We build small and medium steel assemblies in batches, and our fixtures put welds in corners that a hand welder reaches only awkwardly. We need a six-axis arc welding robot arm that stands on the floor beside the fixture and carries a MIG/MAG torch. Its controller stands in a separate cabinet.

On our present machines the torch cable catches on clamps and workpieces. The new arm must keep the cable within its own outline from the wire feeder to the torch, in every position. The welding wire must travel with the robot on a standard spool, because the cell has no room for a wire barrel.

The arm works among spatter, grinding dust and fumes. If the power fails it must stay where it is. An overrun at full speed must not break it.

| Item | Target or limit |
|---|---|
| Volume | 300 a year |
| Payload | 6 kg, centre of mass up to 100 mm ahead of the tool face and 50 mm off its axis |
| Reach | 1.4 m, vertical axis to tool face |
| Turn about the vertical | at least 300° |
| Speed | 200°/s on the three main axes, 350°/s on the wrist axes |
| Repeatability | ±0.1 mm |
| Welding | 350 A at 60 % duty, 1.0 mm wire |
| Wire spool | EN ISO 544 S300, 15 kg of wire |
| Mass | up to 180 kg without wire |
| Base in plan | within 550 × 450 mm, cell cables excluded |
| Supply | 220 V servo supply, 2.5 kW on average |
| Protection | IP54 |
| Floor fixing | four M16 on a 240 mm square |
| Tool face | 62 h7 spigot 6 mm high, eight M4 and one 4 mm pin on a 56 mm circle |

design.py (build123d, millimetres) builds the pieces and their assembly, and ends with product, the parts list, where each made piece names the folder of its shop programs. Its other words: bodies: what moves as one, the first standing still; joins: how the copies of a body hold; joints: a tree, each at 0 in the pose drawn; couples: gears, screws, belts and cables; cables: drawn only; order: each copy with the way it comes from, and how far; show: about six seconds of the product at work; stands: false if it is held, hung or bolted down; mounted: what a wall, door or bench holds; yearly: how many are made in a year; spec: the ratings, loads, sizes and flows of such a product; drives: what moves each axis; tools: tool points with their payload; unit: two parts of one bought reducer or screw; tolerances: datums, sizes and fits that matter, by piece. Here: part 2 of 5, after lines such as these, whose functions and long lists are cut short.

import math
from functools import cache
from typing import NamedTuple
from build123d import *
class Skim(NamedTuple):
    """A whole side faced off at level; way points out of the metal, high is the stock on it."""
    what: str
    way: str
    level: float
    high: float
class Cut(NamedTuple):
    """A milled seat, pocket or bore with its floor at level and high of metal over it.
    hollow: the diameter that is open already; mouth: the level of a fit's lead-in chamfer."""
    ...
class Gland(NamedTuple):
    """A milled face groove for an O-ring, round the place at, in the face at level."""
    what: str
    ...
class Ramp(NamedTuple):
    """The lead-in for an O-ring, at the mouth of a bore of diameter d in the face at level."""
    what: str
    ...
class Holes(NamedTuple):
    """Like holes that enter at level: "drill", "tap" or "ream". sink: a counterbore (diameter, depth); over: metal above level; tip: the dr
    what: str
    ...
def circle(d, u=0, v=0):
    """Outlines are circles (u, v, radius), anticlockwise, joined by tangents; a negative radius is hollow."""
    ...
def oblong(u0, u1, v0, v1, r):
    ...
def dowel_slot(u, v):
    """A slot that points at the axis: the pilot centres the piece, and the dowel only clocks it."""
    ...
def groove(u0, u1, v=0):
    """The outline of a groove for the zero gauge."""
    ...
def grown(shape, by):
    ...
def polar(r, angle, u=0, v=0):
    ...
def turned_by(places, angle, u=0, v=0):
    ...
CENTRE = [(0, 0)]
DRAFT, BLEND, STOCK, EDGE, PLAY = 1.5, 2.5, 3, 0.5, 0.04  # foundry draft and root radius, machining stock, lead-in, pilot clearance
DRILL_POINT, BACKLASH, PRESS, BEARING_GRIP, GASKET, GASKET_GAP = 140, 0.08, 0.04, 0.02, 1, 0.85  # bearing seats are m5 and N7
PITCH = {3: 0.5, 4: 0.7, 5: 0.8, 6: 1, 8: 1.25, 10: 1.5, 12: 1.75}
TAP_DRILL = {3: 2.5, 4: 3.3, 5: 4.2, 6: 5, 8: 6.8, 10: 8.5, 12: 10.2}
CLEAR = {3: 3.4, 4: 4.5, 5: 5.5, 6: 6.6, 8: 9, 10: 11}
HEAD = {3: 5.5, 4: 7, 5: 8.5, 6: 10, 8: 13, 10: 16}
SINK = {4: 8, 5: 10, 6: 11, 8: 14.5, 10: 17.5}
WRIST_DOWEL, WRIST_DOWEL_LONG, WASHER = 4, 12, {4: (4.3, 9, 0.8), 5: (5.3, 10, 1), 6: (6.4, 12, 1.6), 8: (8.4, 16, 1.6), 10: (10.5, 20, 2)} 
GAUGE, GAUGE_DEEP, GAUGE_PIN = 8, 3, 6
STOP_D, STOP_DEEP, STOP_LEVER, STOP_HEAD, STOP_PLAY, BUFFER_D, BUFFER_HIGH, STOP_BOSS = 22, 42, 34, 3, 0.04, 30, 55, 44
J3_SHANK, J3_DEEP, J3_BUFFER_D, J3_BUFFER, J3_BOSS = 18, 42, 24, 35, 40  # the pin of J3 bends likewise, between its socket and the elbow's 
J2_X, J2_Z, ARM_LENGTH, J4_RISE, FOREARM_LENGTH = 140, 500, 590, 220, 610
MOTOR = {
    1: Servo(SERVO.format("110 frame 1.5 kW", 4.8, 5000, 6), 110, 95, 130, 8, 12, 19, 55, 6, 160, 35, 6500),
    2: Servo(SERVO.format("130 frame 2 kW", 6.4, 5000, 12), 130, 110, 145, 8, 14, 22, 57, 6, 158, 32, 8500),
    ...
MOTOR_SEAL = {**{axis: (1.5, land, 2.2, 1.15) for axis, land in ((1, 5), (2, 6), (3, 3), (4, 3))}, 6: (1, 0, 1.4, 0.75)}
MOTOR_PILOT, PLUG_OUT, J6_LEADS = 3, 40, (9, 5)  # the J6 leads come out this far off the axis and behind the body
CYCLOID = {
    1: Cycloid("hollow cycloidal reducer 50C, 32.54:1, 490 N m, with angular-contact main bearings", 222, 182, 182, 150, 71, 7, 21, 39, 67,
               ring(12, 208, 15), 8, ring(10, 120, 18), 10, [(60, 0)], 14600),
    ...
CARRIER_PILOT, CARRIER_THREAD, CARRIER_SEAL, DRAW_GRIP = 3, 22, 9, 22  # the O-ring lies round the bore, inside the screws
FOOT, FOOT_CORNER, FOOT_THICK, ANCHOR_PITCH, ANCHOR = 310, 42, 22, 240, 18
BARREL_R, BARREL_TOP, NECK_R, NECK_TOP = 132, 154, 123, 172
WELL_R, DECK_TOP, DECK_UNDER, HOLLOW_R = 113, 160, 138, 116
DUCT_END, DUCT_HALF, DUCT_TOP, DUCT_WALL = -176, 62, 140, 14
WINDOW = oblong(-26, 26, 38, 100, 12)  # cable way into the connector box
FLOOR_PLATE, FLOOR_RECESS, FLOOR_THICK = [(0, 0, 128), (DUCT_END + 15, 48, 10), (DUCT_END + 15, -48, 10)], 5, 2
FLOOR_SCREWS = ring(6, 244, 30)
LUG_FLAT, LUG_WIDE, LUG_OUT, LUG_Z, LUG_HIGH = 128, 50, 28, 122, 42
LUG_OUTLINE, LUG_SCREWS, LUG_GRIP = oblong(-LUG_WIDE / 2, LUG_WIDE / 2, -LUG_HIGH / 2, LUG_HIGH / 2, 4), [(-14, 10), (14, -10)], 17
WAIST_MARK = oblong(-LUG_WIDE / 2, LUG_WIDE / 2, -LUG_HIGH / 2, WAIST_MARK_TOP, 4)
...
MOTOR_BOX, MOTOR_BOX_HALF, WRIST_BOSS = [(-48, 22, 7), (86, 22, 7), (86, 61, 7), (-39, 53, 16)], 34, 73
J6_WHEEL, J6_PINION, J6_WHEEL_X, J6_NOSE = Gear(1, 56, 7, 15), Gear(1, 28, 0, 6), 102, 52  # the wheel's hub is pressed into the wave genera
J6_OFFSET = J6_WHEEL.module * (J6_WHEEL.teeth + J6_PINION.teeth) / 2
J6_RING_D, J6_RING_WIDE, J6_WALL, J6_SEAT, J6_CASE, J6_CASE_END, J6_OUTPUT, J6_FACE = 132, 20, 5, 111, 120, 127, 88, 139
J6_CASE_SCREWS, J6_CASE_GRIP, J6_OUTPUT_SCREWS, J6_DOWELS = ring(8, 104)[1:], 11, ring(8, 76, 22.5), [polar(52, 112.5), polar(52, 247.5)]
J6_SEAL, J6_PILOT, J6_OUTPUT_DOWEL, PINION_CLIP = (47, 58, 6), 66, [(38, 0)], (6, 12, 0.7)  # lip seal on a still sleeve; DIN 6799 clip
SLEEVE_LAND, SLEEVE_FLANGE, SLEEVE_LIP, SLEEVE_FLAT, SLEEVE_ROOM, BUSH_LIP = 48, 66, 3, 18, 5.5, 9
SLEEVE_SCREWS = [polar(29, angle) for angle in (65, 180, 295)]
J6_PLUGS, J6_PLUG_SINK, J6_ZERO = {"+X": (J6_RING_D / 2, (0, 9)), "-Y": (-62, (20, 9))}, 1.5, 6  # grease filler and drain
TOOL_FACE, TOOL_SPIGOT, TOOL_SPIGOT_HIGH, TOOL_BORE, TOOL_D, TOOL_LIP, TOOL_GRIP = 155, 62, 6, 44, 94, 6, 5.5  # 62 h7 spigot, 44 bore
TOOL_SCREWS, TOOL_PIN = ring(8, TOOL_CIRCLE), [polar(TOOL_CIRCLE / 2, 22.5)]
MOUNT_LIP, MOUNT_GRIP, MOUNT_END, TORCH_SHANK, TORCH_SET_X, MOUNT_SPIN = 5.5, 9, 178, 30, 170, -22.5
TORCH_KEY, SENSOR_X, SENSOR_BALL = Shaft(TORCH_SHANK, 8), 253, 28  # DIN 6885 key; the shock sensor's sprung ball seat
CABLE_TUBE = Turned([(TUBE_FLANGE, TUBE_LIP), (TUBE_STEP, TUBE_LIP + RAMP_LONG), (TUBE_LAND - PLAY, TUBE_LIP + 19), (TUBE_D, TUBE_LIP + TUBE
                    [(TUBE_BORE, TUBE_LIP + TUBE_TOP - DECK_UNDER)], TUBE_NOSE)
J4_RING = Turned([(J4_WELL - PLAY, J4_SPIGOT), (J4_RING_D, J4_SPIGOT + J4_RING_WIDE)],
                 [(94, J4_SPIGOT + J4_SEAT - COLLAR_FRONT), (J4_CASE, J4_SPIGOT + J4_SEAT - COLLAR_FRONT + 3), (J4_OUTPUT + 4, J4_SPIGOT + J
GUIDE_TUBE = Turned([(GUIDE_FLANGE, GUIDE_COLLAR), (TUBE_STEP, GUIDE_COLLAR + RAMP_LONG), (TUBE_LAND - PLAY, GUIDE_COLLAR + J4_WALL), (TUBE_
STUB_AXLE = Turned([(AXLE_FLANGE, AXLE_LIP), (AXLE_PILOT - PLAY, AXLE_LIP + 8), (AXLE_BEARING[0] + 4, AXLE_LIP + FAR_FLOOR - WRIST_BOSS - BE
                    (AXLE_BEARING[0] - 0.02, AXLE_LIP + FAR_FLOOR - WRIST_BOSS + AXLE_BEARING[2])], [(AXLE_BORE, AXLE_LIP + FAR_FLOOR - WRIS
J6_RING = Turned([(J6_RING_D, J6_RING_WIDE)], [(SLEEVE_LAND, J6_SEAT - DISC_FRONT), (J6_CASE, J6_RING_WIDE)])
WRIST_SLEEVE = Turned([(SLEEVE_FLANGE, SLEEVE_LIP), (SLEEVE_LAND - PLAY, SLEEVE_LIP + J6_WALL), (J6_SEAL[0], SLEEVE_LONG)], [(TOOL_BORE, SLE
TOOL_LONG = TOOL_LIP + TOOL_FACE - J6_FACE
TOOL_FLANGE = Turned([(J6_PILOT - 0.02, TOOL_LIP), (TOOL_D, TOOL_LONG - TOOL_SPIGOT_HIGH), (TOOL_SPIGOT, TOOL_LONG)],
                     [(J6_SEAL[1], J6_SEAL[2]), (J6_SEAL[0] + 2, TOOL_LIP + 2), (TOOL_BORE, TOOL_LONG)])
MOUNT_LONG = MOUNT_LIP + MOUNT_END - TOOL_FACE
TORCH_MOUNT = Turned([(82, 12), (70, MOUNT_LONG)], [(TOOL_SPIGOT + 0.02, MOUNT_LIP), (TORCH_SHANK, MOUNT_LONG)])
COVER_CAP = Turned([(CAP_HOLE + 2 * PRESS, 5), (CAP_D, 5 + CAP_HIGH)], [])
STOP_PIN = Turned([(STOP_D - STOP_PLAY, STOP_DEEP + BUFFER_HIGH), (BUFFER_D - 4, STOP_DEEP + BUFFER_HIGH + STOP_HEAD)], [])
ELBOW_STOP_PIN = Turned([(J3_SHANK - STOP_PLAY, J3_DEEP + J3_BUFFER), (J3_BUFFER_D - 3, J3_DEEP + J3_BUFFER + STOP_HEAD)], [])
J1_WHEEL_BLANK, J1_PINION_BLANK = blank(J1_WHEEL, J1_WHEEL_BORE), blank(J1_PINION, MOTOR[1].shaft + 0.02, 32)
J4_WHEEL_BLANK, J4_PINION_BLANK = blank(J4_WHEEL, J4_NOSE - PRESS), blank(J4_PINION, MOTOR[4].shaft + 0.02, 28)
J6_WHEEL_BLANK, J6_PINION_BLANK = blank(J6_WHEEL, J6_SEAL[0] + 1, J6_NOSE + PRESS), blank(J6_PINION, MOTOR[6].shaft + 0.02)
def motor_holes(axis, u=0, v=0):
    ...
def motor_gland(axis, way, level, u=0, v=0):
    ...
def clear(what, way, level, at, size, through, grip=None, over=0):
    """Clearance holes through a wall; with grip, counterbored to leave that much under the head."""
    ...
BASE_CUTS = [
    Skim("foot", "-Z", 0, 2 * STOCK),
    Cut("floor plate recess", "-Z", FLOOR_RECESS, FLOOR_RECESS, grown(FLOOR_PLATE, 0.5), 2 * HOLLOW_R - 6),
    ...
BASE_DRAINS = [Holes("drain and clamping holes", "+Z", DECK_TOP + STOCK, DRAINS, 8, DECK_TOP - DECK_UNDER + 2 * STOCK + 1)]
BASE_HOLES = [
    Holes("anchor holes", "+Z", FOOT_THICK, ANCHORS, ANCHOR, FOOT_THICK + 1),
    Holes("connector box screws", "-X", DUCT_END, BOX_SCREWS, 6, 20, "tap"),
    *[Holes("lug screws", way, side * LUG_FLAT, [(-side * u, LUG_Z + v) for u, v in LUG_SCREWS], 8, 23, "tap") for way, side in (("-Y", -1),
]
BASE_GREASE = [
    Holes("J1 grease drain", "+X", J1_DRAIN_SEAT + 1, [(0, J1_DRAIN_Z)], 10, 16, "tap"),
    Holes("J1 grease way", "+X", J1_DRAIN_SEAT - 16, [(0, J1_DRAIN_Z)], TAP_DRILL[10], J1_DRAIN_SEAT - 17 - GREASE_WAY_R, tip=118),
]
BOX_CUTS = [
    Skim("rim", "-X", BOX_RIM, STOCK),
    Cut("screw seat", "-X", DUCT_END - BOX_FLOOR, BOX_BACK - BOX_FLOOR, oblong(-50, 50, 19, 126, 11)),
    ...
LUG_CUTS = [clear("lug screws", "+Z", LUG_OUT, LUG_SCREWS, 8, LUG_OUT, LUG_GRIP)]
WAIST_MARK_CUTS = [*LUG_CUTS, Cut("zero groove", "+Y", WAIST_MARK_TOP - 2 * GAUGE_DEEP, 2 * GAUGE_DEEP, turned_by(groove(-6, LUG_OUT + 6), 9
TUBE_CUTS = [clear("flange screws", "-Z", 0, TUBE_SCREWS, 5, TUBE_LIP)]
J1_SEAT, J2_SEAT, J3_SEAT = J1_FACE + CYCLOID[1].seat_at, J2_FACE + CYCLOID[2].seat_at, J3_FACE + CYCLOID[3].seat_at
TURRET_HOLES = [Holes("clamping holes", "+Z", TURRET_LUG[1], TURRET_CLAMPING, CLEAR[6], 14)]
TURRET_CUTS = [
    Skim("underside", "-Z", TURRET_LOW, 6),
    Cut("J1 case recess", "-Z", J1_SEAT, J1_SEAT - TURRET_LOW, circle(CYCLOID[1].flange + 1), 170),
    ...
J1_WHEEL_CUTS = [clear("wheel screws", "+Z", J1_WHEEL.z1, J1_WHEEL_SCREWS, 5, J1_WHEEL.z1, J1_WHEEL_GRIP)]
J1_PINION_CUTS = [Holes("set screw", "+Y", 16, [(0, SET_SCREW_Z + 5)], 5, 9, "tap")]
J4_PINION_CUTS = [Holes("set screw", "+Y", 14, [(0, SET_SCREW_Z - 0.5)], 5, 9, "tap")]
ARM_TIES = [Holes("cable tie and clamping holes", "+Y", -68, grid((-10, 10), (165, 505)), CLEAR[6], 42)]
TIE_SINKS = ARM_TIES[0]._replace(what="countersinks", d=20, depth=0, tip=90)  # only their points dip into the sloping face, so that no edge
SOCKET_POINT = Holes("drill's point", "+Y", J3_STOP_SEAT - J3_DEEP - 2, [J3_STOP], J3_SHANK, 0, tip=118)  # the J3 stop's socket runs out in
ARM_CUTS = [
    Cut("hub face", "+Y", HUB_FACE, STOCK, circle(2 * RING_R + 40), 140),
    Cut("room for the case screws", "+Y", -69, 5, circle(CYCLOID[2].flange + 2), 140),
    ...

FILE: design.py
ELBOW_CUTS = [
    Cut("near side", "-Y", -ELBOW_HALF, STOCK, [(0, 0, ELBOW_R + 12), (185, 98, 14), (185, 140, 14), (120, 140, 14), (-72, 98, 14)]),
    Cut("J3 case recess", "-Y", J3_SEAT, J3_SEAT + ELBOW_HALF, circle(CYCLOID[3].flange + 1), 98),
    Cut("J3 case pilot", "-Y", J3_FACE + CYCLOID[3].length + 2, CYCLOID[3].length + 2 - CYCLOID[3].seat_at, circle(CYCLOID[3].pilot), 98, J3_SEAT),
    Holes("J3 case screws", "-Y", J3_SEAT, CYCLOID[3].case_holes, 5, 12, "tap"),
    Holes("junction box screws", "-Y", -ELBOW_HALF, JUNCTION_SCREWS, 5, 13, "tap"),
    Cut("lead hole", "-Y", BELLY_WALL - ELBOW_HALF + 3, BELLY_WALL + 3, circle(JUNCTION_HOLE - 1, *BELLY_HOLE), 18),
    Cut("J3 zero groove", "-Y", GAUGE_DEEP - ELBOW_HALF, GAUGE_DEEP, groove(72, 96)),
    Cut("J3 motor seat", "+Y", ELBOW_HALF, STOCK, circle(126)),
    Cut("J3 motor pilot", "+Y", ELBOW_HALF - MOTOR_PILOT - 1, MOTOR_PILOT + 1, circle(MOTOR[3].pilot), 28, ELBOW_HALF),
    Cut("input gear hole", "+Y", ELBOW_HALF - CHAMBER_WALL - 2, CHAMBER_WALL - 2, circle(44), 28),
    motor_gland(3, "+Y", ELBOW_HALF),
    Holes("J3 motor screws", "+Y", ELBOW_HALF, motor_holes(3), 6, 14, "tap"),
    Skim("collar front", "+X", COLLAR_FRONT, 4),
    Cut("gear well", "+X", COLLAR_BACK + J4_WALL, COLLAR_FRONT - COLLAR_BACK - J4_WALL, circle(J4_WELL, 0, J4_RISE), 0, COLLAR_FRONT),
    Cut("guide tube bore", "+X", COLLAR_BACK - 5, J4_WALL + 5, circle(TUBE_LAND, 0, J4_RISE), 0, COLLAR_BACK + J4_WALL),
    Cut("J4 motor pilot", "+X", COLLAR_BACK - 5, COLLAR_FRONT - COLLAR_BACK + 5, circle(MOTOR[4].pilot, 0, J4_RISE - J4_OFFSET), 0, COLLAR_FRONT),
    clear("J4 case screws", "+X", COLLAR_FRONT, turned_by(J4_CASE_SCREWS, 0, 0, J4_RISE), 6, COLLAR_FRONT - COLLAR_BACK + 4),
    Cut("collar back", "-X", COLLAR_BACK, 4, [(-22, 136, 14), (22, 136, 14), (0, J4_RISE, 54)], 48),
    Cut("O-ring room", "-X", COLLAR_BACK + TUBE_GLAND_DEEP, TUBE_GLAND_DEEP, circle(TUBE_GLAND, 0, J4_RISE), 48),
    Ramp("O-ring lead-in", "-X", COLLAR_BACK, (0, J4_RISE), TUBE_GLAND),
    motor_gland(4, "-X", COLLAR_BACK, 0, J4_RISE - J4_OFFSET),
    Holes("J4 grease plugs", "-X", COLLAR_BACK, turned_by(J4_PLUGS, 0, 0, J4_RISE), 6, J4_WALL + 2, "tap"),
    Holes("J4 motor screws", "-X", COLLAR_BACK, motor_holes(4, 0, J4_RISE - J4_OFFSET), 5, 12, "tap"),
    Holes("guide tube screws", "-X", COLLAR_BACK, turned_by(GUIDE_SCREWS, 0, 0, J4_RISE), 4, J4_WALL + 2, "tap"),
    Holes("J3 grease drain", "-X", -ELBOW_R, [J3_DRAIN], 10, 15, "tap", (13, 2), 1),
    Holes("J3 grease way", "-X", 15 - ELBOW_R, [J3_DRAIN], 8.5, 14),
    Cut("platform", "+Z", PLATFORM, 4, oblong(-92, 118, -72, 72, 11)),
    Holes("feeder screws", "+Z", PLATFORM, FEEDER_SCREWS, 6, 12, "tap"),
    Holes("earth screw", "+Z", PLATFORM, [ELBOW_EARTH], 5, 12, "tap"),
]
ELBOW_SEATS = [Cut("J4 case screw seat", "-X", COLLAR_BACK, 4, circle(14, *at)) for at in turned_by(J4_CASE_SCREWS, 0, 0, J4_RISE)]
GUIDE_CUTS = [
    Cut("flat over the J4 motor", "-Z", GUIDE_COLLAR + 0.5, GUIDE_COLLAR + 0.5, oblong(-45, 45, -60, MOTOR[4].frame / 2 + 1 - J4_OFFSET, 10.5)),
    clear("flange screws", "-Z", 0, GUIDE_SCREWS, 4, GUIDE_COLLAR),
]
J4_RING_CUTS = [
    clear("J4 case screws", "-Z", J4_SPIGOT, turned_by(J4_CASE_SCREWS, -MARK_ANGLE), 6, J4_SEAT - COLLAR_FRONT),
    Cut("flat for the zero mark", "-X", -MARK_FLAT, J4_RING_D / 2 - MARK_FLAT, oblong(-46, 46, J4_RING.outside[1][1] - MARK_SIZE[0], J4_RING.outside[1][1] + 12, 10.5)),
    Holes("zero mark screws", "-X", -MARK_FLAT, [(v, J4_RING.outside[1][1] - MARK_SIZE[0] / 2) for _, v in MARK_SCREWS], 4, 11, "tap"),
]
MARK_CUTS = [
    clear("screws", "+Z", MARK_SIZE[2], MARK_SCREWS, 4, MARK_SIZE[2], 5.5),
    Cut("setting groove", "+Z", MARK_SIZE[2] - GAUGE_DEEP, GAUGE_DEEP, groove(-MARK_SIZE[0] / 2 - 6, MARK_SIZE[0] / 2 + 6)),
]
JUNCTION_CUTS = [
    Cut("room", "+Z", JUNCTION_FLOOR, JUNCTION_HIGH - JUNCTION_FLOOR, grown(JUNCTION, -JUNCTION_WALL)),
    Cut("grommet hole", "+Z", -1, JUNCTION_FLOOR + 1, circle(JUNCTION_HOLE, *BELLY_HOLE)),
    clear("box screws", "+Z", JUNCTION_FLOOR, JUNCTION_SCREWS, 5, JUNCTION_FLOOR),
    Holes("lid screws", "+Z", JUNCTION_HIGH, LID_SCREWS, 4, 10, "tap"),
]
AT_J5 = (FOREARM_LENGTH, 0)
BEAM_SCREWS = turned_by(COVER_SCREWS, 0, *AT_J5)
FOREARM_HOLES = [Holes("J5 zero pin", "-Y", J5_LUG, turned_by(J5_ZERO, 0, *AT_J5), GAUGE_PIN, NEAR_GAP + 2 - J5_LUG, "ream"), clear("clamping holes", "-Y", -8, KEEL_HOLES, 6, 16)]
FOREARM_CUTS = [
    Skim("near cover face", "-Y", NEAR_FACE, STOCK),
    Cut("J5 reducer seat", "-Y", NEAR_FLOOR, NEAR_FLOOR - NEAR_FACE, circle(J5_FLANGE + 2, *AT_J5)),
    Cut("J5 reducer pilot", "-Y", NEAR_GAP + 2, NEAR_GAP + 2 - NEAR_FLOOR, circle(J5_PILOT, *AT_J5), 0, NEAR_FLOOR),
    Cut("motor plate seat", "-Y", NEAR_FLOOR, NEAR_FLOOR - NEAR_FACE, grown(turned_by(MOTOR_PLATE, 0, *J5_MOTOR), TENSION + 0.5)),
    Holes("near cover screws", "-Y", NEAR_FACE, BEAM_SCREWS, 4, 11, "tap"),
    Holes("J5 case screws", "-Y", NEAR_FLOOR, turned_by(J5_CASE_SCREWS, 0, *AT_J5), 4, 13, "tap"),
    Holes("motor plate screws", "-Y", NEAR_FLOOR, turned_by(MOTOR_PLATE_SCREWS, 0, *J5_MOTOR), 5, 13, "tap"),
    Skim("far cover face", "+Y", FAR_FACE, STOCK),
    Cut("stub axle seat", "+Y", FAR_FLOOR, STOCK, circle(AXLE_FLANGE + 4, *AT_J5)),
    Cut("stub axle pilot", "+Y", FAR_GAP - 2, FAR_FLOOR - FAR_GAP + 2, circle(AXLE_PILOT, *AT_J5), 0, FAR_FLOOR),
    Cut("plug holder seat", "+Y", FAR_FLOOR, STOCK, turned_by(oblong(-28, 28, -31, 31, 11), 0, *HOLDER_AT)),
    Holes("plug holder screws", "+Y", FAR_FLOOR, turned_by(HOLDER_SCREWS, 0, *HOLDER_AT), 4, 12, "tap"),
    Holes("far cover screws", "+Y", FAR_FACE, BEAM_SCREWS, 4, 11, "tap"),
    Holes("stub axle screws", "+Y", FAR_FLOOR, turned_by(AXLE_SCREWS, 0, *AT_J5), 4, 12, "tap"),
    Skim("flange", "-X", FLANGE_BACK, 5),
    Cut("J4 output pilot", "-X", J4_SEAL_X, J4_SEAL_X - FLANGE_BACK, circle(J4_PILOT), 0, FLANGE_BACK),
    Cut("seal seat", "-X", J4_SEAL_X + TUBE_SEAL[2], TUBE_SEAL[2], circle(TUBE_SEAL[1]), 0, J4_SEAL_X),
    Cut("torch cable bore", "-X", FLANGE_FRONT + 3, FLANGE_FRONT + 3 - J4_SEAL_X - TUBE_SEAL[2], circle(TUBE_D + 2)),
    Cut("J4 dowel slot", "-X", FLANGE_BACK + SLOT_DEEP, SLOT_DEEP, dowel_slot(*J4_DOWEL[0])),
    # radial, with its walls in line with those of the zero mark's groove; its round corners lie below the blade
    Cut("J4 zero groove", "-X", FLANGE_FRONT, FLANGE_FRONT - FLANGE_BACK, turned_by(oblong(-MARK_FLAT - 18, -MARK_FLAT - 4, -GAUGE / 2, GAUGE / 2, 3), MARK_ANGLE)),
    Holes("J4 output screws, blind", "-X", FLANGE_BACK, J4_OUTPUT_SCREWS[5:] + J4_OUTPUT_SCREWS[:2], 5, 13, "tap"),
    Holes("J4 output screws, through", "-X", FLANGE_BACK, J4_OUTPUT_SCREWS[2:5], 5, 26, "tap"),
    Holes("lead hole", "+Z", -24, [LEAD_HOLE], LEAD_HOLE_D, 22),
]
COVER_CUTS = [
    Skim("rim", "-Z", 0, STOCK),
    clear("screws", "-Z", 0, COVER_SCREWS, 4, COVER_GRIP),
    *[Cut("scallop", "+Z", COVER_GRIP, COVER_HIGH - COVER_GRIP, turned_by([(u, v, 4.5), (*polar(9, way, u, v), 4.5)], BEAM_TILT)) for u, v, way in SCALLOPS],
]
CAP_CUTS = [
    Cut("cap seat", "+Z", COVER_HIGH - 1.5, 1.5, circle(CAP_D + 1, *CAP_AT)),
    Cut("cap hole", "+Z", COVER_HIGH - COVER_WALL - 3, COVER_WALL + 1.5, circle(CAP_HOLE, *CAP_AT), 0, COVER_HIGH - 1.5),
]
AXLE_CUTS = [clear("flange screws", "-Z", 0, AXLE_SCREWS, 4, AXLE_LIP)]
WRIST_CUTS = [
    Skim("front", "+X", DISC_FRONT, 4),
    Cut("room for the sleeve's flange", "+X", DISC_FRONT - SLEEVE_ROOM, SLEEVE_ROOM, circle(SLEEVE_FLANGE + 2), 48),
    Holes("J6 case screws", "+X", DISC_FRONT, J6_CASE_SCREWS, 4, 14, "tap"),
    Holes("J6 ring dowels", "+X", DISC_FRONT, J6_DOWELS, 4, 7, "ream"),
    Skim("cheek face", "-Y", CHEEK_OUT, 1.5),
    Cut("J5 output pilot", "-Y", J5_FACE, J5_FACE - CHEEK_OUT, circle(J5_OUTPUT), 0, CHEEK_OUT),
    clear("J5 output screws", "-Y", J5_FACE, J5_OUTPUT_SCREWS, 6, CHEEK_IN - J5_FACE + 4),
    Holes("J5 dowel", "-Y", J5_FACE, J5_DOWEL, WRIST_DOWEL, J5_DOWEL_DEEP, "ream"),
    Cut("flute in the cheek", "-Y", CHEEK_OUT + 2, 2, oblong(40, 80, -7, 7, 6.5)),
    Holes("J5 zero pin", "-Y", CHEEK_OUT, J5_ZERO, GAUGE_PIN, 8, "ream"),
    Cut("bearing boss", "+Y", WRIST_BOSS, STOCK, circle(76), 34),
    Cut("bearing seat", "+Y", WRIST_BOSS - AXLE_BEARING[2], AXLE_BEARING[2], circle(AXLE_BEARING[1] - BEARING_GRIP), 34, WRIST_BOSS),
    Cut("way to the cheek", "+Y", 61, 5, circle(AXLE_BEARING[1] - 3), 34),
    Holes("driver holes", "+Y", 22, J5_OUTPUT_SCREWS, HEAD[6] + 0.5, 9),
    Cut("cheek, inside", "+Z", -CHEEK_R - 2, 2 * CHEEK_R + 4, oblong(-CHEEK_R - 14, 44, CHEEK_IN, CHEEK_IN + 22, 10.5)),
]
J6_RING_CUTS = [
    Cut("gear well", "+Z", J6_WALL, J6_SEAT - DISC_FRONT - J6_WALL, [(0, 0, 35), (J6_OFFSET, 0, 17)]),
    Cut("J6 motor pilot", "+Z", -1, J6_WALL + 1, circle(MOTOR[6].pilot, J6_OFFSET), 0, J6_WALL),
    clear("J6 case screws", "+Z", J6_SEAT - DISC_FRONT, J6_CASE_SCREWS, 4, J6_SEAT - DISC_FRONT),
    Holes("dowels", "+Z", J6_SEAT - DISC_FRONT, J6_DOWELS, 4.1, J6_SEAT - DISC_FRONT + 1),
    Holes("J6 motor screws", "-Z", 0, motor_holes(6, J6_OFFSET), 3, 7, "tap"),
    Cut("J6 motor O-ring room", "-Z", MOTOR_SEAL[6][3], MOTOR_SEAL[6][3], circle(MOTOR[6].pilot + 2 * MOTOR_SEAL[6][2], J6_OFFSET), MOTOR[6].pilot),
    Holes("sleeve screws", "-Z", 0, SLEEVE_SCREWS, 3, J6_WALL + 1, "tap"),
    *[Holes("grease plug", way, level, [at], 5, 10, "tap", (SINK[6], J6_PLUG_SINK), 2.5) for way, (level, at) in J6_PLUGS.items()],
    Holes("grease way", "-Y", J6_PLUGS["-Y"][0] + 12, [J6_PLUGS["-Y"][1]], TAP_DRILL[5], 26),
    Holes("J6 zero pin", "-Y", -J6_RING_D / 2, [(0, J6_ZERO)], WRIST_DOWEL, 5, "ream"),
]
SLEEVE_CUTS = [
    Cut("flat beside the J6 motor", "-Z", SLEEVE_LIP + 0.5, SLEEVE_LIP + 0.5, oblong(SLEEVE_FLAT, 44, -40, 40, 6.5)),
    clear("flange screws", "-Z", 0, SLEEVE_SCREWS, 3, SLEEVE_LIP),
]
TOOL_FLANGE_CUTS = [
    clear("J6 output screws", "+Z", TOOL_LONG - TOOL_SPIGOT_HIGH, J6_OUTPUT_SCREWS, 4, TOOL_LONG - TOOL_SPIGOT_HIGH - TOOL_LIP, TOOL_GRIP),
    Cut("way to the dowel slot", "+Z", TOOL_LIP + TOOL_GRIP, TOOL_LONG - TOOL_SPIGOT_HIGH - TOOL_LIP - TOOL_GRIP, circle(SINK[4], *J6_OUTPUT_DOWEL[0])),
    Cut("J6 dowel slot", "+Z", TOOL_LIP - 0.5, TOOL_GRIP + 0.5, dowel_slot(*J6_OUTPUT_DOWEL[0])),
    Holes("tool screws", "+Z", TOOL_LONG, TOOL_SCREWS, 4, 9, "tap"),
    Holes("tool pin", "+Z", TOOL_LONG, TOOL_PIN, 4, 8, "ream"),
    Holes("J6 zero pin", "-Y", -TOOL_D / 2, [(0, TOOL_LIP + 5)], WRIST_DOWEL, 5, "ream"),
]
MOUNT_CUTS = [
    clear("tool screws", "+Z", MOUNT_LONG, turned_by(TOOL_SCREWS, -MOUNT_SPIN), 4, MOUNT_LONG - MOUNT_LIP, MOUNT_GRIP),
    Cut("tool pin slot", "-Z", MOUNT_LIP + SLOT_DEEP, SLOT_DEEP, dowel_slot(*turned_by(TOOL_PIN, -MOUNT_SPIN)[0])),
    Holes("torch set screw", "-Y", -35, [(0, MOUNT_LIP + TORCH_SET_X - TOOL_FACE)], 6, 23, "tap"),
    Holes("torch set screw", "+X", 35, [(0, MOUNT_LIP + TORCH_SET_X - TOOL_FACE)], 6, 23, "tap"),
]
PLATE_TAPS = [
    Holes("connector screws", "+Z", PLATE_THICK, turned_by(PLUG_SCREWS, 0, *REAR_PLUG), 4, PLATE_THICK + 2, "tap"),
    Holes("board spacers", "+Z", PLATE_THICK, turned_by(BOARD_SCREWS, 0, *BOARD_AT), 3, PLATE_THICK + 2, "tap"),
    Holes("earth screw", "+Z", PLATE_THICK, [EARTH_STUD], 5, PLATE_THICK + 2, "tap"),
]
MOTOR_PLATE_TAPS = [Holes("motor screws", "+Z", MOTOR_PLATE_THICK, motor_holes(5), 5, MOTOR_PLATE_THICK + 2, "tap")]
BRACKET_TAPS = [Holes(what, "-Y", BRACKET_Y, turned_by(at, angle, *place), 6, BRACKET_THICK + 2, "tap") for what, at, angle, place in (
    ("hub screws", HUB_SCREWS, DRUM_SPIN, DRUM_AT), ("insulators", STRAIGHTENER_SCREWS, STRAIGHTENER_TILT, STRAIGHTENER_AT), ("conduit clamp screws", GRIP_SCREWS, GRIP_ANGLE, GRIP_AT))]

# ---------------------------------------------------------------- modelling helpers


def toward(way):
    return Vector(*(float(way[0] + "1") * (way[1] == axis) for axis in "XYZ"))


def point(axis, level, u=0, v=0):
    """The point at level on an axis; u and v are the other two coordinates, in the order x, y, z."""
    return Vector(*{"X": (level, u, v), "Y": (u, level, v), "Z": (u, v, level)}[axis[-1]])


def seat(way, level, u=0, v=0, spin=0):
    """A place whose z points the way given."""
    return Location(Plane(point(way, level, u, v), x_dir=point(way, 0, 1, 0), z_dir=toward(way))) * Rot(0, 0, spin)


def arcs(shape):
    """For each circle of an outline: the points where the outline meets it, is half way round it, and leaves it."""
    pairs = zip(shape, shape[1:] + shape[:1])
    normals = [math.degrees(math.atan2(b[1] - a[1], b[0] - a[0]) - math.acos((a[2] - b[2]) / math.dist(a[:2], b[:2]))) for a, b in pairs]
    sweeps = [(normals[k] - normals[k - 1]) % 360 - 360 * (r < 0) for k, (_, _, r) in enumerate(shape)]
    return [[polar(r, normals[k - 1] + sweeps[k] * share, u, v) for share in (0, 0.5, 1)] for k, (u, v, r) in enumerate(shape)]


def outline(axis, level, shape):
    if len(shape) == 1:
        u, v, r = shape[0]
        return Wire([Edge.make_circle(r, Plane(point(axis, level, u, v), x_dir=point(axis, 0, *polar(1, 97)), z_dir=point(axis, 1)))])
    bends = [[point(axis, level, *p) for p in arc] for arc in arcs(shape)]
    return Wire([edge for arc, after in zip(bends, bends[1:] + bends[:1]) for edge in (Edge.make_three_point_arc(*arc), Edge.make_line(arc[2], after[0]))])


def sketch(axis, level, shape):
    return Face(outline(axis, level, shape))


def corners(axis, level, places):
    return Face(Wire.make_polygon([point(axis, level, *p) for p in places]))


def pad(axis, start, end, shape, mode=Mode.ADD):
    """Extrudes an outline along an axis from one level to another."""
    extrude(sketch(axis, start, shape), amount=abs(end - start), dir=point(axis, math.copysign(1, end - start)), mode=mode)


def drafted(axis, parting, ends, shape, radius=0, angle=DRAFT, upper=None):
    """An outline drawn out from the parting to one or two ends, with draft (upper: another one above the parting), and a radius on the ends' edges."""
    lean = lambda level: abs(level - parting) * math.tan(math.radians(upper if upper and level > parting else angle))
    solid = Solid.make_loft([outline(axis, level, grown(shape, -lean(level))) for level in sorted([parting, *ends])], ruled=True)
    rims = [e for e in solid.edges() if any(all(abs((e @ t).dot(point(axis, 1)) - end) < 1e-4 for t in (0, 0.5)) for end in ends)]
    return solid.fillet(radius, rims) if radius else solid


def lathe(profile, mode=Mode.ADD):
    """Revolves (radius, z) points about z."""
    revolve(corners("Y", 0, profile), Axis.Z, mode=mode)


def contour(steps, inward, nose):
    """The (radius, z) points along the steps of a turned piece, each outer edge broken; inward is -1 outside and 1 in a bore."""
    points, start = [], 0
    for k, (d, end) in enumerate(steps):
        for z, along, other in ((start, 1, steps[k - 1][0] if k else None), (end, -1, steps[k + 1][0] if k + 1 < len(steps) else None)):
            edge = EDGE if other is None or (other - d) * inward > 4 * EDGE else 0
            points += [(d / 2 + inward * edge, z), (d / 2, z + along * edge)][::along] if edge else [(d / 2, z)]
        start = end
    if nose:
        d, end = steps[-1]
        edge, angle = (NOSE_EDGE, 45) if inward > 0 else ((d - nose) / 2, NOSE_ANGLE)
        points[-2:] = [(d / 2, end - edge / math.tan(math.radians(angle))), (d / 2 + inward * edge, end)]
    return points


def turn(piece):
    length = piece.outside[-1][1]
    lathe(contour(piece.outside, -1, piece.nose) + (contour(piece.inside, 1, piece.nose) or [(0, 0), (0, length)])[::-1])


def drill_depth(holes):
    """How deep the drill's full diameter goes: past the thread or the reamed length."""
    return holes.depth + {"drill": 0, "ream": 1}.get(holes.kind, 2 * PITCH.get(holes.d, 0))


def drill_size(holes):
    return TAP_DRILL[holes.d] if holes.kind == "tap" else holes.d - 0.2 * (holes.kind == "ream")

def cutters(feature):
    """The room that a feature's tools sweep."""
    way, out = feature.way, toward(feature.way)
    if isinstance(feature, Holes):
        r, core, deep, top = feature.d / 2, drill_size(feature) / 2, drill_depth(feature), feature.over + 0.5
        profile = [(0, top), *([(feature.sink[0] / 2, top), (feature.sink[0] / 2, -feature.sink[1]), (r, -feature.sink[1])] if feature.sink else [(r, top)])]
        profile += [(r, -feature.depth), *[(core, -feature.depth), (core, -deep)] * (core < r), (0, -deep - core / math.tan(math.radians((feature.tip or DRILL_POINT) / 2)))]
        tool = Solid.revolve(corners("Y", 0, profile), 360, Axis.Z)
        return [tool.moved(seat(way, feature.level, *p, spin=7)) for p in feature.at]
    if isinstance(feature, Gland):
        profile = [(feature.inside / 2 + r, z) for r, z in ((0, 0.5), (0, -feature.deep), (feature.wide, -feature.deep), (feature.wide, 0.5))]
        return [Solid.revolve(corners("Y", 0, profile), 360, Axis.Z).moved(seat(way, feature.level, *feature.at, 97))]
    if isinstance(feature, Ramp):
        r, flare = feature.d / 2, math.tan(math.radians(RAMP_ANGLE))
        profile = [(0, -RAMP_LONG - 1), (r - flare, -RAMP_LONG - 1), (r + flare * (RAMP_LONG + 0.5), 0.5), (0, 0.5)]
        return [Solid.revolve(corners("Y", 0, profile), 360, Axis.Z).moved(seat(way, feature.level, *feature.at, 97))]
    shape = circle(2000) if isinstance(feature, Skim) else feature.shape
    if isinstance(feature, Cut) and feature.mouth is not None:
        (u, v, r), mouth = shape[0], abs(feature.mouth - feature.level)
        profile = [(0, 0), (r, 0), (r, mouth - EDGE), (r + EDGE + 0.3, mouth + 0.3), (0, mouth + 0.3)]
        return [Solid.revolve(corners("Y", 0, profile), 360, Axis.Z).moved(seat(way, feature.level, u, v, 97))]
    return [Solid.extrude(sketch(way, feature.level, shape), out * (feature.high + 0.5))]


def machine(features, frame=Location()):
    """Cuts the features; frame turns those that lie at an angle to the piece's axes."""
    for feature in features:
        add([cutter.moved(frame) for cutter in cutters(feature)], mode=Mode.SUBTRACT)


def bores(at, d, start, end):
    """Plain holes along z."""
    add([Solid.make_cylinder(d / 2, abs(end - start), Plane((u, v, min(start, end)))) for u, v in at], mode=Mode.SUBTRACT)


def teeth(gear):
    """Cuts the involute gaps, 20 degrees, with a tooth on +x."""
    pitch, angle = gear.module * gear.teeth / 2, math.radians(20)
    base, root, tip = pitch * math.cos(angle), pitch - 1.25 * gear.module, pitch + 1.1 * gear.module
    involute = lambda r: math.tan(a := math.acos(min(base / r, 1))) - a
    half_gap = lambda r: math.degrees(math.pi / gear.teeth / 2 + BACKLASH / pitch / 2 - involute(pitch) + involute(r))
    low = max(base, root)
    flanks = [[point("Z", gear.z0 - 0.2, *polar(r, side * half_gap(r))) for r in (low, (low + tip) / 2, tip)] for side in (-1, 1)]
    feet = [point("Z", gear.z0 - 0.2, *polar(root, side * half_gap(low))) for side in (-1, 1)]
    edges = [*(Edge.make_three_point_arc(*flank) for flank in flanks), Edge.make_line(flanks[0][2], flanks[1][2]), Edge.make_line(*feet)]
    edges += [Edge.make_line(foot, flank[0]) for foot, flank in zip(feet, flanks) if low > root]
    gap = Solid.extrude(Face(Wire(edges)), (0, 0, gear.z1 - gear.z0 + 0.4))
    add([gap.rotate(Axis.Z, 360 * (k + 0.5) / gear.teeth) for k in range(gear.teeth)], mode=Mode.SUBTRACT)


def key_top(motor):
    return motor.shaft / 2 + motor.key / 2 - 0.5


def keyway(motor, start, end):
    """DIN 6885 keyway on +x."""
    extrude(corners("Z", start, [(0, -motor.key / 2 - 0.01), (key_top(motor) + 0.3, -motor.key / 2 - 0.01), (key_top(motor) + 0.3, motor.key / 2 + 0.01), (0, motor.key / 2 + 0.01)]),
            amount=end - start, dir=(0, 0, 1), mode=Mode.SUBTRACT)


def rod(way, start, end, d, u=0, v=0):
    return Solid.extrude(sketch(way, start, circle(d, u, v)), point(way, end - start))


def blend(body, radius=BLEND):
    """Rounds the root of what was added last."""
    fillet(body.edges(Select.NEW), radius)


def cored(body, cores):
    with BuildPart() as casting:
        add(body)
        add(cores, mode=Mode.SUBTRACT)
    return casting.part


# ---------------------------------------------------------------- castings: the body that the pattern gives, its cores, then the machining


@cache
def base_body():
    lean = math.tan(math.radians(DRAFT))
    with BuildPart() as body:
        with BuildSketch(Plane.XZ) as barrel:
            foot_r, top = BARREL_R + lean * (BARREL_TOP - FOOT_THICK) / 2, NECK_TOP + STOCK
            Polygon((0, 5), (foot_r + 14, 5), (foot_r + 13, FOOT_THICK - 0.5), (foot_r, FOOT_THICK - 0.5), (2 * BARREL_R - foot_r, BARREL_TOP), (NECK_R + 0.6, BARREL_TOP), (NECK_R, top),
                    (WELL_R - STOCK, top), (WELL_R - STOCK - 1, DECK_TOP + STOCK), (0, DECK_TOP + STOCK), align=None)
            fillet([v for v in barrel.vertices() if abs(v.X - foot_r) < 0.01], 10)
            fillet([v for v in barrel.vertices() if abs(v.Y - BARREL_TOP) < 0.01], 2.5)
        revolve(axis=Axis.Z)
        add(drafted("Z", -STOCK, [FOOT_THICK], oblong(-FOOT / 2, FOOT / 2, -FOOT / 2, FOOT / 2, FOOT_CORNER), 4))
        add(drafted("Z", -STOCK, [DUCT_TOP], oblong(DUCT_END - 5.5, -60, -DUCT_HALF - 2, DUCT_HALF + 2, 10), 4))
        blend(body, 6)
        add(drafted("Z", DUCT_TOP - 8, [J1_STOP_SEAT + STOCK], oblong(DUCT_END - 2, -116, -36, 36, 6)))  # stop boss
    return body.part


@cache
def base_cores():
    with BuildPart() as core:
        add(drafted("Z", -STOCK, [-30, DECK_UNDER - STOCK], circle(2 * HOLLOW_R), 8))
        add(drafted("Z", -STOCK, [-29, DUCT_TOP - DUCT_WALL], oblong(DUCT_END + DUCT_WALL - 2, -60, DUCT_WALL - DUCT_HALF, DUCT_HALF - DUCT_WALL, 14), 6))
        add(drafted("Z", DUCT_TOP - 8, [J1_STOP_SEAT - STOP_DEEP], oblong(DUCT_END - 4, J1_STOP[0] + 26, -30, 30, 10), 4), mode=Mode.SUBTRACT)  # the stop pin's socket
        blend(core, 4)
        add(drafted("Z", DECK_UNDER - 10, [NECK_TOP + 20], circle(49)))
        pad("X", DUCT_END - 20, DUCT_END + 20, WINDOW)
        add(drafted("Z", -STOCK, [110], oblong(DUCT_END - 36, DUCT_END + 1, -33, 33, 5)))
    return [core.part]


def make_base():
    with BuildPart() as base:
        add(cored(base_body(), base_cores()))
        machine(BASE_DRAINS + BASE_CUTS + BASE_HOLES)
        machine(BASE_GREASE, J1_DRAIN_AT)
    return base.part


@cache
def box_body():
    with BuildPart() as body:
        add(drafted("X", BOX_RIM - STOCK, [DUCT_END + STOCK], BOX_OUTLINE, 7))
        add(drafted("X", BOX_RIM - STOCK, [SIDE_PLUG[0] + 27], oblong(SIDE_FACE - STOCK, -BOX_HALF + 12, SIDE_PLUG[1] - 62, SIDE_PLUG[1] + 60, 5), 2, 1.1))
        blend(body)
        add(drafted("X", BOX_RIM - STOCK, [DUCT_END - 22], oblong(BOX_HALF - 12, STOCK - SIDE_FACE, *SOCKET_PAD, 5), 2, 1.1))
        blend(body)
    return body.part


@cache
def box_cores():
    with BuildPart() as core:
        add(drafted("X", BOX_RIM - STOCK, [BOX_RIM - 25, DUCT_END - BOX_BACK], grown(BOX_OUTLINE, -BOX_WALL + 2), 3))
        for u, v in PLATE_SCREWS:
            wall = (u, BOX_LOW - 4 if v < BOX_HIGH / 2 else BOX_HIGH + 4)
            rib = [(u, v, 6), (*wall, 9)] if abs(u) < BOX_HALF - 20 else [(u, v, 6), (math.copysign(BOX_HALF + 4, u), wall[1], 20)]
            add([drafted("X", DUCT_END, [BOX_RIM - STOCK], grown(rib, 2)), drafted("X", BOX_RIM - 30, [BOX_RIM - STOCK], grown(rib, 0.87))], mode=Mode.SUBTRACT)
        inner_pad = oblong(-SIDE_FACE - SOCKET_WALL - 2, BOX_HALF + 10, *SOCKET_PAD, 5)
        add([drafted("X", DUCT_END, [BOX_RIM - STOCK], grown(inner_pad, 2)), drafted("X", BOX_RIM - 30, [BOX_RIM - STOCK], grown(inner_pad, 0.87))], mode=Mode.SUBTRACT)
    return [core.part]


def make_connector_box():
    with BuildPart() as box:
        add(cored(box_body(), box_cores()))
        machine(BOX_CUTS)
    return box.part


@cache
def turret_body():
    low = TURRET_LOW - 5.5
    with BuildPart() as body:
        add(rod("Z", low - 5, TURRET_TOP + 5, 2 * BARREL_R))
        add(drafted("Y", 0, [-BARREL_R - 2, BARREL_R + 2], oblong(-160, 160, low, TURRET_TOP + 1, 6), angle=1.2), mode=Mode.INTERSECT)
        fillet([e for e in body.edges() if e.center().Z > TURRET_TOP - 6 and e.geom_type != GeomType.LINE], 5)
        add(drafted("Y", 0, [POST_NEAR, RING_FAR], POST, 3))
        add(drafted("Y", 0, [RING_NEAR - STOCK], circle(2 * RING_R - 3, J2_X, J2_Z)))
        add(drafted("Y", 0, [J2_MOTOR_SEAT + STOCK], oblong(J2_X - 68, J2_X + 68, J2_Z - 68, J2_Z + 68, 14)))
        add(drafted("Y", 0, [J1_OFFSET + 60], oblong(-63, 63, 258, TURRET_TOP + 1.5, 8), 2, 1.2))  # J1 motor shelf
        add(drafted("Y", 0, [-DOG_HALF, DOG_HALF], oblong(120, DOG_R, low + 3, DOG_TOP, 5), 3))  # stop dog
        blend(body)
        for x, y in TURRET_CLAMPING:
            add(drafted("Y", 0, [-11, y + 11], grown(oblong(x - 10, x + (10 if y else 20), *TURRET_LUG, 4), y * math.tan(math.radians(DRAFT))), 2))
            blend(body)
        add(drafted("Y", 0, [TURRET_MARK], oblong(-16, 16, low + 4, 200, 7), 2))  # zero mark
        blend(body)
        for x, y in (polar(BARREL_R + 3, -70), polar(BARREL_R + 1, -38)):
            add(drafted("Y", 0, [y], oblong(x - 11, x + 9, low + 3, 193, 7), 2))
            blend(body)
        add(drafted("Y", 0, [-42, 2], oblong(J2_X - 19, J2_X + 19, J2_Z, LIFTING_SEAT + STOCK, 4), 1.5))  # eye bolt boss
        add([drafted("Y", 0, [HUB_FACE + STOP_LEVER, RING_FAR - 1], ear, 2) for ear in J2_EARS])
        add(drafted("Y", POST_NEAR - 1, [-16], POST_POCKET, 5, 3), mode=Mode.SUBTRACT)
        add(drafted("Y", RING_NEAR - STOCK - 1, [J2_FACE + CYCLOID[2].length - 1], circle(CYCLOID[2].pilot - 6, J2_X, J2_Z), 3), mode=Mode.SUBTRACT)
        add(drafted("Y", RING_NEAR - STOCK - 1, [J2_SEAT - STOCK], circle(CYCLOID[2].flange - 5, J2_X, J2_Z), 3), mode=Mode.SUBTRACT)
    return body.part


@cache
def turret_cores():
    throat, recess = CYCLOID[1].pilot / 2 - STOCK, CYCLOID[1].flange / 2 - STOCK
    with BuildPart() as core:
        with BuildSketch(Plane.XZ) as section:
            Polygon((0, 140), (recess, 140), (recess, J1_SEAT - STOCK), (throat, J1_SEAT - STOCK), (throat, CHAMBER_LOW - 6), (CHAMBER_R, CHAMBER_LOW), (CHAMBER_R, CHAMBER_TOP),
                    (BOSS_R + 2, CHAMBER_TOP), (BOSS_R, BOSS_LOW - STOCK), (25, BOSS_LOW - STOCK), (25, 325), (0, 325), align=None)
            fillet([v for v in section.vertices() if v.X > 30 and v.Y > 150], 3)
        revolve(axis=Axis.Z)
        add(drafted("Y", 0, [-CHAMBER_R - 2, CHAMBER_R + 2], oblong(-140, 140, 141, 324, 6)), mode=Mode.INTERSECT)
    return [core.part]


def make_turret():
    with BuildPart() as turret:
        add(cored(turret_body(), turret_cores()))
        machine(TURRET_HOLES + TURRET_CUTS)
    return turret.part


@cache
def arm_body():
    with BuildPart() as body:
        with BuildSketch(Plane.YZ.offset(-RING_R - 10)):
            with BuildLine():
                Spline(*ARM_OUTER)
                Polyline(ARM_OUTER[-1], (ARM_INNER[-1][0], ARM_OUTER[-1][1]), ARM_INNER[-1])
                Spline(*ARM_INNER)
                Polyline(ARM_INNER[0], (ARM_INNER[0][0], ARM_OUTER[0][1]), ARM_OUTER[0])
            make_face()
        extrude(amount=2 * RING_R + 20, dir=(1, 0, 0))
        for at, level, boss in ((J2_STOP, HUB_FACE - 0.5, STOP_BOSS), (J3_STOP, J3_STOP_SEAT, J3_BOSS)):
            add(drafted("Y", ARM_PARTING, [level + STOCK], circle(boss + 2, *at), angle=3))
        add(drafted("Y", ARM_PARTING, [-180, -50], ARM_OUTLINE, angle=ARM_TAPER, upper=DRAFT), mode=Mode.INTERSECT)
        fillet(body.faces().filter_by(GeomType.EXTRUSION).sort_by(Axis.Y)[0].edges(), 3.5)
        for x, z in ARM_BOSSES:
            add(drafted("Y", -160, [ARM_BOSS_TOP - 2], circle(14, x, z), angle=3))
            blend(body)
        add(drafted("Y", ARM_PARTING, [HUB_FACE + 2], oblong(-11, 11, -J2_ZERO - 9, -90, 8)))  # J2 zero lug
        add(drafted("Y", ARM_PARTING, [HEAD_FACE + 2], oblong(60, HEAD_MARK + STOCK, ARM_LENGTH - 33, ARM_LENGTH + 33, 3)))  # pad of the J3 zero mark
        add(drafted("Y", HUB_FACE + STOCK + 1, [J2_FACE + CARRIER_PILOT + STOCK], circle(CYCLOID[2].nose - 2), 3), mode=Mode.SUBTRACT)
    return body.part


@cache
def arm_cores():
    """One core forms the pockets of hub and head, and the cable duct between them."""
    hub, head = HUB_FLOOR - STOCK, HEAD_FLOOR - 2
    with BuildPart() as core:
        add(drafted("Y", hub, [-195], HUB_WINDOW))
        add(drafted("Y", head, [-195], HEAD_WINDOW))
        pad("Z", J2_STOP[1] + 19, 500, ARM_DUCT)
        extrude(corners("X", -80, [(-80, 400), (-96, 400), (-96, 480), (head, 528), (-80, 528)]), amount=160, dir=(1, 0, 0), mode=Mode.SUBTRACT)
        add(drafted("Y", ARM_PARTING + 9, [J3_STOP_SEAT - J3_DEEP], circle(J3_BOSS, *J3_STOP), 4, 3), mode=Mode.SUBTRACT)
    return [core.part]


def make_lower_arm():
    with BuildPart() as arm:
        add(cored(arm_body(), arm_cores()))
        machine([*ARM_TIES, TIE_SINKS, *ARM_CUTS, SOCKET_POINT])
    return arm.part


@cache
def elbow_body():
    with BuildPart() as body:
        add(rod("X", COLLAR_BACK - 10, COLLAR_FRONT + 10, 2 * COLLAR_R, 0, J4_RISE))
        add(drafted("Y", 0, [-COLLAR_R - 2, COLLAR_R + 2], oblong(COLLAR_BACK - 3.9, COLLAR_FRONT + 3.9, 100, 330, 6), angle=1.2), mode=Mode.INTERSECT)
        shell = drafted("Y", 0, [-ELBOW_HALF - STOCK, ELBOW_HALF - 2], ELBOW_OUTLINE, angle=1.2)
        add(shell.fillet(7, shell.faces().sort_by(Axis.Y)[-1].edges()))
        add(drafted("Y", 0, [ELBOW_HALF + STOCK], oblong(-45, 45, -45, 45, 12)))
        blend(body)
    return body.part


@cache
def elbow_cores():
    with BuildPart() as chamber:
        add(drafted("Y", 0, [-90, ELBOW_HALF - CHAMBER_WALL], circle(CYCLOID[3].pilot - 6), 4))
        add(drafted("Y", 0, [90], circle(34)))
    with BuildPart() as belly:
        add(drafted("Y", 0, [BELLY_WALL - ELBOW_HALF, 90], BELLY, 3))
        add(drafted("Y", 0, [-90], circle(24, *BELLY_HOLE)))
    return [chamber.part, belly.part]


def make_elbow():
    with BuildPart() as elbow:
        add(cored(elbow_body(), elbow_cores()))
        machine(ELBOW_CUTS + ELBOW_SEATS)
    return elbow.part


@cache
def forearm_flange():
    with BuildPart() as flange:
        add(rod("X", FLANGE_BACK - 10, FLANGE_FRONT + 10, 2 * FLANGE_R))
        add(drafted("Y", 0, [-FLANGE_R - 2, FLANGE_R + 2], oblong(FLANGE_BACK - 5, FLANGE_FRONT + 1, -120, 120, 6), angle=1.2), mode=Mode.INTERSECT)
        fillet([e for e in flange.edges() if e.center().X > FLANGE_FRONT - 4 and e.geom_type != GeomType.LINE], 3)
        y, z = polar(FLANGE_R + 7, 180 + MARK_ANGLE)
        add(drafted("Y", 0, [y], oblong(FLANGE_BACK - 4, FLANGE_FRONT - 1, z - 11, z + 11, 5)))  # zero mark
        blend(flange)
    return flange.part


@cache
def forearm_body():
    sections = [Wire.make_polygon([(x, top[0], top[2]), (x, 0, top[2] + 3), (x, top[1], top[2]), (x, mid[1], mid[2]), (x, low[1], low[2]), (x, 0, low[2] - 3), (x, low[0], low[2]), (x, mid[0], mid[2])])
                for x, top, mid, low in TRUNK]
    with BuildPart() as body:
        add(Solid.make_loft(sections, ruled=True))
        knee, top, _, low = TRUNK[1]
        for (*sides, z), radius in ((low, 8), (top, 3)):  # the trunk's long edges are rounded
            fillet([e for e in body.edges() if abs((e % 0).X) > 0.5 and any(e.distance_to((knee, y, z)) < 0.01 for y in sides)], radius)
        add(drafted("Y", 0, [NEAR_FACE - STOCK, FAR_FACE + STOCK], grown(BEAM, 1), angle=1.2))
        add(drafted("Y", 0, [J5_LUG], turned_by(J5_LUG_OUTLINE, BEAM_TILT, *AT_J5), 2))  # J5 zero mark
        add(drafted("Y", 0, [-8, 8], [(*KEEL_HOLES[0], 8), (*KEEL_HOLES[1], 8), (322, -96, 8), (256, -62, 8)], 2))  # keel
        add(forearm_flange())
        add(drafted("Y", NEAR_FACE - STOCK - 1, [NEAR_FLOOR - STOCK], grown(BEAM, -BEAM_WALL - 1.5), 3), mode=Mode.SUBTRACT)
        add(drafted("Y", FAR_FACE + STOCK + 1, [FAR_FLOOR + STOCK], grown(BEAM, -BEAM_WALL - 1.5), 3), mode=Mode.SUBTRACT)
    return body.part


@cache
def forearm_cores():
    """One core opens the trough and the fork, another the motor's room in the belly."""
    with BuildPart() as fork:
        add(Solid.make_loft([outline("X", x, oblong(NEAR_GAP, FAR_GAP, z, 160, 42)) for x, z in TROUGH], ruled=True))
        pad("Y", NEAR_GAP, FAR_GAP, oblong(BELLY_END, 760, -190, 160, 6))
        add(drafted("Y", 0, [NEAR_GAP - 2, FAR_GAP + 2], oblong(225, 725, -150, 80, 8)), mode=Mode.INTERSECT)
        add(forearm_flange(), mode=Mode.SUBTRACT)
    with BuildPart() as room:
        add(drafted("Y", 0, [-120, 120], grown(MOTOR_ROOM, 1), angle=1.05))
        add(drafted("Y", 0, [-62, 119], [(318, -62, 23), (350, -62, 24)], 4, 1.05))
    return [fork.part, room.part]


def make_forearm():
    with BuildPart() as forearm:
        add(cored(forearm_body(), forearm_cores()))
        machine(FOREARM_HOLES + FOREARM_CUTS)
    return forearm.part


@cache
def cover_body():
    with BuildPart() as body:
        add(drafted("Z", -STOCK, [COVER_HIGH], grown(COVER_OUTLINE, 0.5), 5, 8))
    return body.part


@cache
def cover_cores():
    with BuildPart() as core:
        add(drafted("Z", -STOCK, [-20, COVER_HIGH - COVER_WALL], grown(COVER_OUTLINE, -BEAM_WALL + 4), 3, 5))
        add([drafted("Z", -STOCK, [-21, COVER_HIGH], circle(16, *at), angle=-3) for at in COVER_SCREWS], mode=Mode.SUBTRACT)
    return [core.part]


@cache
def side_cover():
    with BuildPart() as cover:
        add(cored(cover_body(), cover_cores()))
        machine(COVER_CUTS)
    return cover.part


def make_belt_cover():
    with BuildPart() as cover:
        add(side_cover())
        machine(CAP_CUTS)
    return cover.part


def make_cable_cover():
    with BuildPart() as cover:
        add(side_cover())
        mirror(about=Plane.XZ, mode=Mode.REPLACE)
    return cover.part


@cache
def wrist_body():
    with BuildPart() as cheek:
        pad("Y", CHEEK_OUT - 5, CHEEK_IN + 10, [(0, 0, CHEEK_R), (DISC_BACK + 4, -20, 6), (DISC_BACK + 4, 20, 6)])
        add(drafted("Z", 0, [-CHEEK_R - 2, CHEEK_R + 2], oblong(-60, 110, CHEEK_OUT - 1.5, CHEEK_IN + 3, 4), angle=1.2), mode=Mode.INTERSECT)
    with BuildPart() as body:
        add(rod("X", DISC_BACK - 10, DISC_FRONT + 10, 2 * DISC_R))
        add(drafted("Z", 0, [-DISC_R - 2, DISC_R + 2], oblong(DISC_BACK - 1, DISC_FRONT + 4, -90, 90, 4)), mode=Mode.INTERSECT)
        add(cheek.part)
        add(drafted("Z", 0, [-MOTOR_BOX_HALF, MOTOR_BOX_HALF], MOTOR_BOX, 5))
        blend(body, 6)
        add(rod("Y", 60, WRIST_BOSS + STOCK, 60) & drafted("Z", 0, [-32, 32], oblong(-40, 40, 50, WRIST_BOSS + STOCK - 0.1, 4)))
        blend(body)
    return body.part


@cache
def wrist_cores():
    with BuildPart() as core:
        pad("X", -46, 130, oblong(J6_OFFSET - 22, J6_OFFSET + 22, -23, 23, 6))
        pad("X", DISC_BACK - 6, 130, [(0, 0, 27), (30, -16.5, 6), (30, 16.5, 6)])
        add(rod("Y", 50, 100, 38))
        add(drafted("Z", 0, [-30, 30], oblong(-60, 129, -60, 99, 4)), mode=Mode.INTERSECT)
    return [core.part]


def make_wrist():
    with BuildPart() as wrist:
        add(cored(wrist_body(), wrist_cores()))
        machine(WRIST_CUTS)
    return wrist.part


# ---------------------------------------------------------------- turned and milled pieces


def make_base_lug():
    with BuildPart() as lug:
        pad("Z", 0, LUG_OUT, LUG_OUTLINE)
        machine(LUG_CUTS)
    return lug.part


def make_waist_mark():
    with BuildPart() as mark:
        pad("Z", 0, LUG_OUT, WAIST_MARK)
        machine(WAIST_MARK_CUTS)
    return mark.part


def make_stop_pin():
    with BuildPart() as pin:
        turn(STOP_PIN)
    return pin.part


def make_elbow_stop_pin():
    with BuildPart() as pin:
        turn(ELBOW_STOP_PIN)
    return pin.part


def make_cable_tube():
    with BuildPart() as tube:
        turn(CABLE_TUBE)
        machine(TUBE_CUTS)
    return tube.part


def make_j1_wheel():
    with BuildPart() as wheel:
        turn(J1_WHEEL_BLANK)
        teeth(J1_WHEEL)
        machine(J1_WHEEL_CUTS)
    return wheel.part


def make_j1_pinion():
    with BuildPart() as pinion:
        turn(J1_PINION_BLANK)
        teeth(J1_PINION)
        keyway(MOTOR[1], 0, J1_PINION.z1)
        machine(J1_PINION_CUTS)
    return pinion.part


def make_j4_wheel():
    with BuildPart() as wheel:
        turn(J4_WHEEL_BLANK)
        teeth(J4_WHEEL)
    return wheel.part


def make_j4_pinion():
    with BuildPart() as pinion:
        turn(J4_PINION_BLANK)
        teeth(J4_PINION)
        keyway(MOTOR[4], 0, J4_PINION.z1)
        machine(J4_PINION_CUTS)
    return pinion.part


def make_j6_wheel():
    with BuildPart() as wheel:
        turn(J6_WHEEL_BLANK)
        teeth(J6_WHEEL)
    return wheel.part


def make_j6_pinion():
    with BuildPart() as pinion:
        turn(J6_PINION_BLANK)
        teeth(J6_PINION)
        keyway(MOTOR[6], 0, J6_PINION.z1)
    return pinion.part


def make_j4_ring():
    with BuildPart() as housing:
        turn(J4_RING)
        machine(J4_RING_CUTS)
    return housing.part


def make_zero_mark():
    with BuildPart() as mark:
        pad("Z", 0, MARK_SIZE[2], MARK_OUTLINE)
        machine(MARK_CUTS)
    return mark.part


def make_guide_tube():
    with BuildPart() as tube:
        turn(GUIDE_TUBE)
        machine(GUIDE_CUTS)
    return tube.part


def make_junction_box():
    with BuildPart() as box:
        pad("Z", 0, JUNCTION_HIGH, JUNCTION)
        machine(JUNCTION_CUTS)
    return box.part


def make_cover_cap():
    with BuildPart() as cap:
        turn(COVER_CAP)
    return cap.part

def make_stub_axle():
    with BuildPart() as axle:
        turn(STUB_AXLE)
        machine(AXLE_CUTS)
    return axle.part


def make_j6_ring():
    with BuildPart() as housing:
        turn(J6_RING)
        machine(J6_RING_CUTS)
    return housing.part


def make_wrist_sleeve():
    with BuildPart() as sleeve:
        turn(WRIST_SLEEVE)
        machine(SLEEVE_CUTS)
    return sleeve.part


def make_tool_flange():
    with BuildPart() as flange:
        turn(TOOL_FLANGE)
        machine(TOOL_FLANGE_CUTS)
    return flange.part


def make_torch_mount():
    with BuildPart() as mount:
        turn(TORCH_MOUNT)
        keyway(TORCH_KEY, 0, MOUNT_LONG)
        machine(MOUNT_CUTS)
    return mount.part


# ---------------------------------------------------------------- sheet pieces


def make_floor_plate():
    with BuildPart() as plate:
        pad("Z", 0, FLOOR_THICK, FLOOR_PLATE)
        bores(FLOOR_SCREWS, CLEAR[4], 0, FLOOR_THICK)
    return plate.part


def connector_plate_blank():
    with BuildPart() as plate:
        pad("Z", 0, PLATE_THICK, BOX_OUTLINE)
        bores(PLATE_SCREWS, CLEAR[4], 0, PLATE_THICK)
        pad("Z", 0, PLATE_THICK, turned_by(PLUG_WINDOW, 0, *REAR_PLUG), Mode.SUBTRACT)
    return plate.part


def make_connector_plate():
    with BuildPart() as plate:
        add(connector_plate_blank())
        machine(PLATE_TAPS)
    return plate.part


def make_plate_gasket():
    with BuildPart() as gasket:
        pad("Z", 0, GASKET, BOX_OUTLINE)
        pad("Z", 0, GASKET, grown(oblong(-BOX_HALF, BOX_HALF, BOX_LOW, BOX_HIGH, 22), -15), Mode.SUBTRACT)
        bores(PLATE_SCREWS, CLEAR[4], 0, GASKET)
    return gasket.part


def make_cover_gasket():
    with BuildPart() as gasket:
        pad("Z", 0, GASKET, COVER_OUTLINE)
        pad("Z", 0, GASKET, grown(COVER_OUTLINE, -BEAM_WALL + 2), Mode.SUBTRACT)
        bores(COVER_SCREWS, CLEAR[4], 0, GASKET)
    return gasket.part


def make_junction_gasket():
    with BuildPart() as gasket:
        pad("Z", 0, GASKET, JUNCTION)
        pad("Z", 0, GASKET, grown(JUNCTION, -JUNCTION_WALL), Mode.SUBTRACT)
        bores(LID_SCREWS, CLEAR[4], 0, GASKET)
    return gasket.part


def make_feeder_plate():
    with BuildPart() as plate:
        pad("Z", 0, FEEDER_PLATE_THICK, FEEDER_PLATE)
        bores(FEEDER_SCREWS, CLEAR[6], 0, FEEDER_PLATE_THICK)
    return plate.part


def make_junction_lid():
    with BuildPart() as lid:
        pad("Z", 0, LID_THICK, JUNCTION)
        bores(LID_SCREWS, CLEAR[4], 0, LID_THICK)
        bores([CONDUIT_AT], CONDUIT_THREAD + 0.4, 0, LID_THICK)
    return lid.part


def motor_plate_blank():
    with BuildPart() as plate:
        pad("Z", 0, MOTOR_PLATE_THICK, MOTOR_PLATE)
        bores(CENTRE, MOTOR[5].pilot + 0.3, 0, MOTOR_PLATE_THICK)
        for at in MOTOR_PLATE_SCREWS:  # slots for tensioning the belt
            pad("Z", 0, MOTOR_PLATE_THICK, turned_by([(-TENSION, 0, CLEAR[5] / 2), (TENSION, 0, CLEAR[5] / 2)], BELT_TILT, *at), Mode.SUBTRACT)
    return plate.part


def make_motor_plate():
    with BuildPart() as plate:
        add(motor_plate_blank())
        machine(MOTOR_PLATE_TAPS)
    return plate.part


BRACKET_KNEE = (BRACKET_Y + BRACKET_THICK + BRACKET_BEND, TURRET_SEAT + BRACKET_THICK + BRACKET_BEND)  # centre of the bend, y and z


def bracket_upright():
    """The bracket's upright, in x and z, from the end of its bend."""
    with BuildPart() as upright:
        pad("Z", 0, BRACKET_THICK, BRACKET_ARM)
        extrude(corners("Z", 0, [(BRACKET_X[0], BRACKET_KNEE[1]), (BRACKET_X[1], BRACKET_KNEE[1]), (BRACKET_X[1], 352), (BRACKET_X[0], 352)]), amount=BRACKET_THICK, dir=(0, 0, 1))
        pad("Z", 0, BRACKET_THICK, BRACKET_WINDOW, Mode.SUBTRACT)
    return upright.part
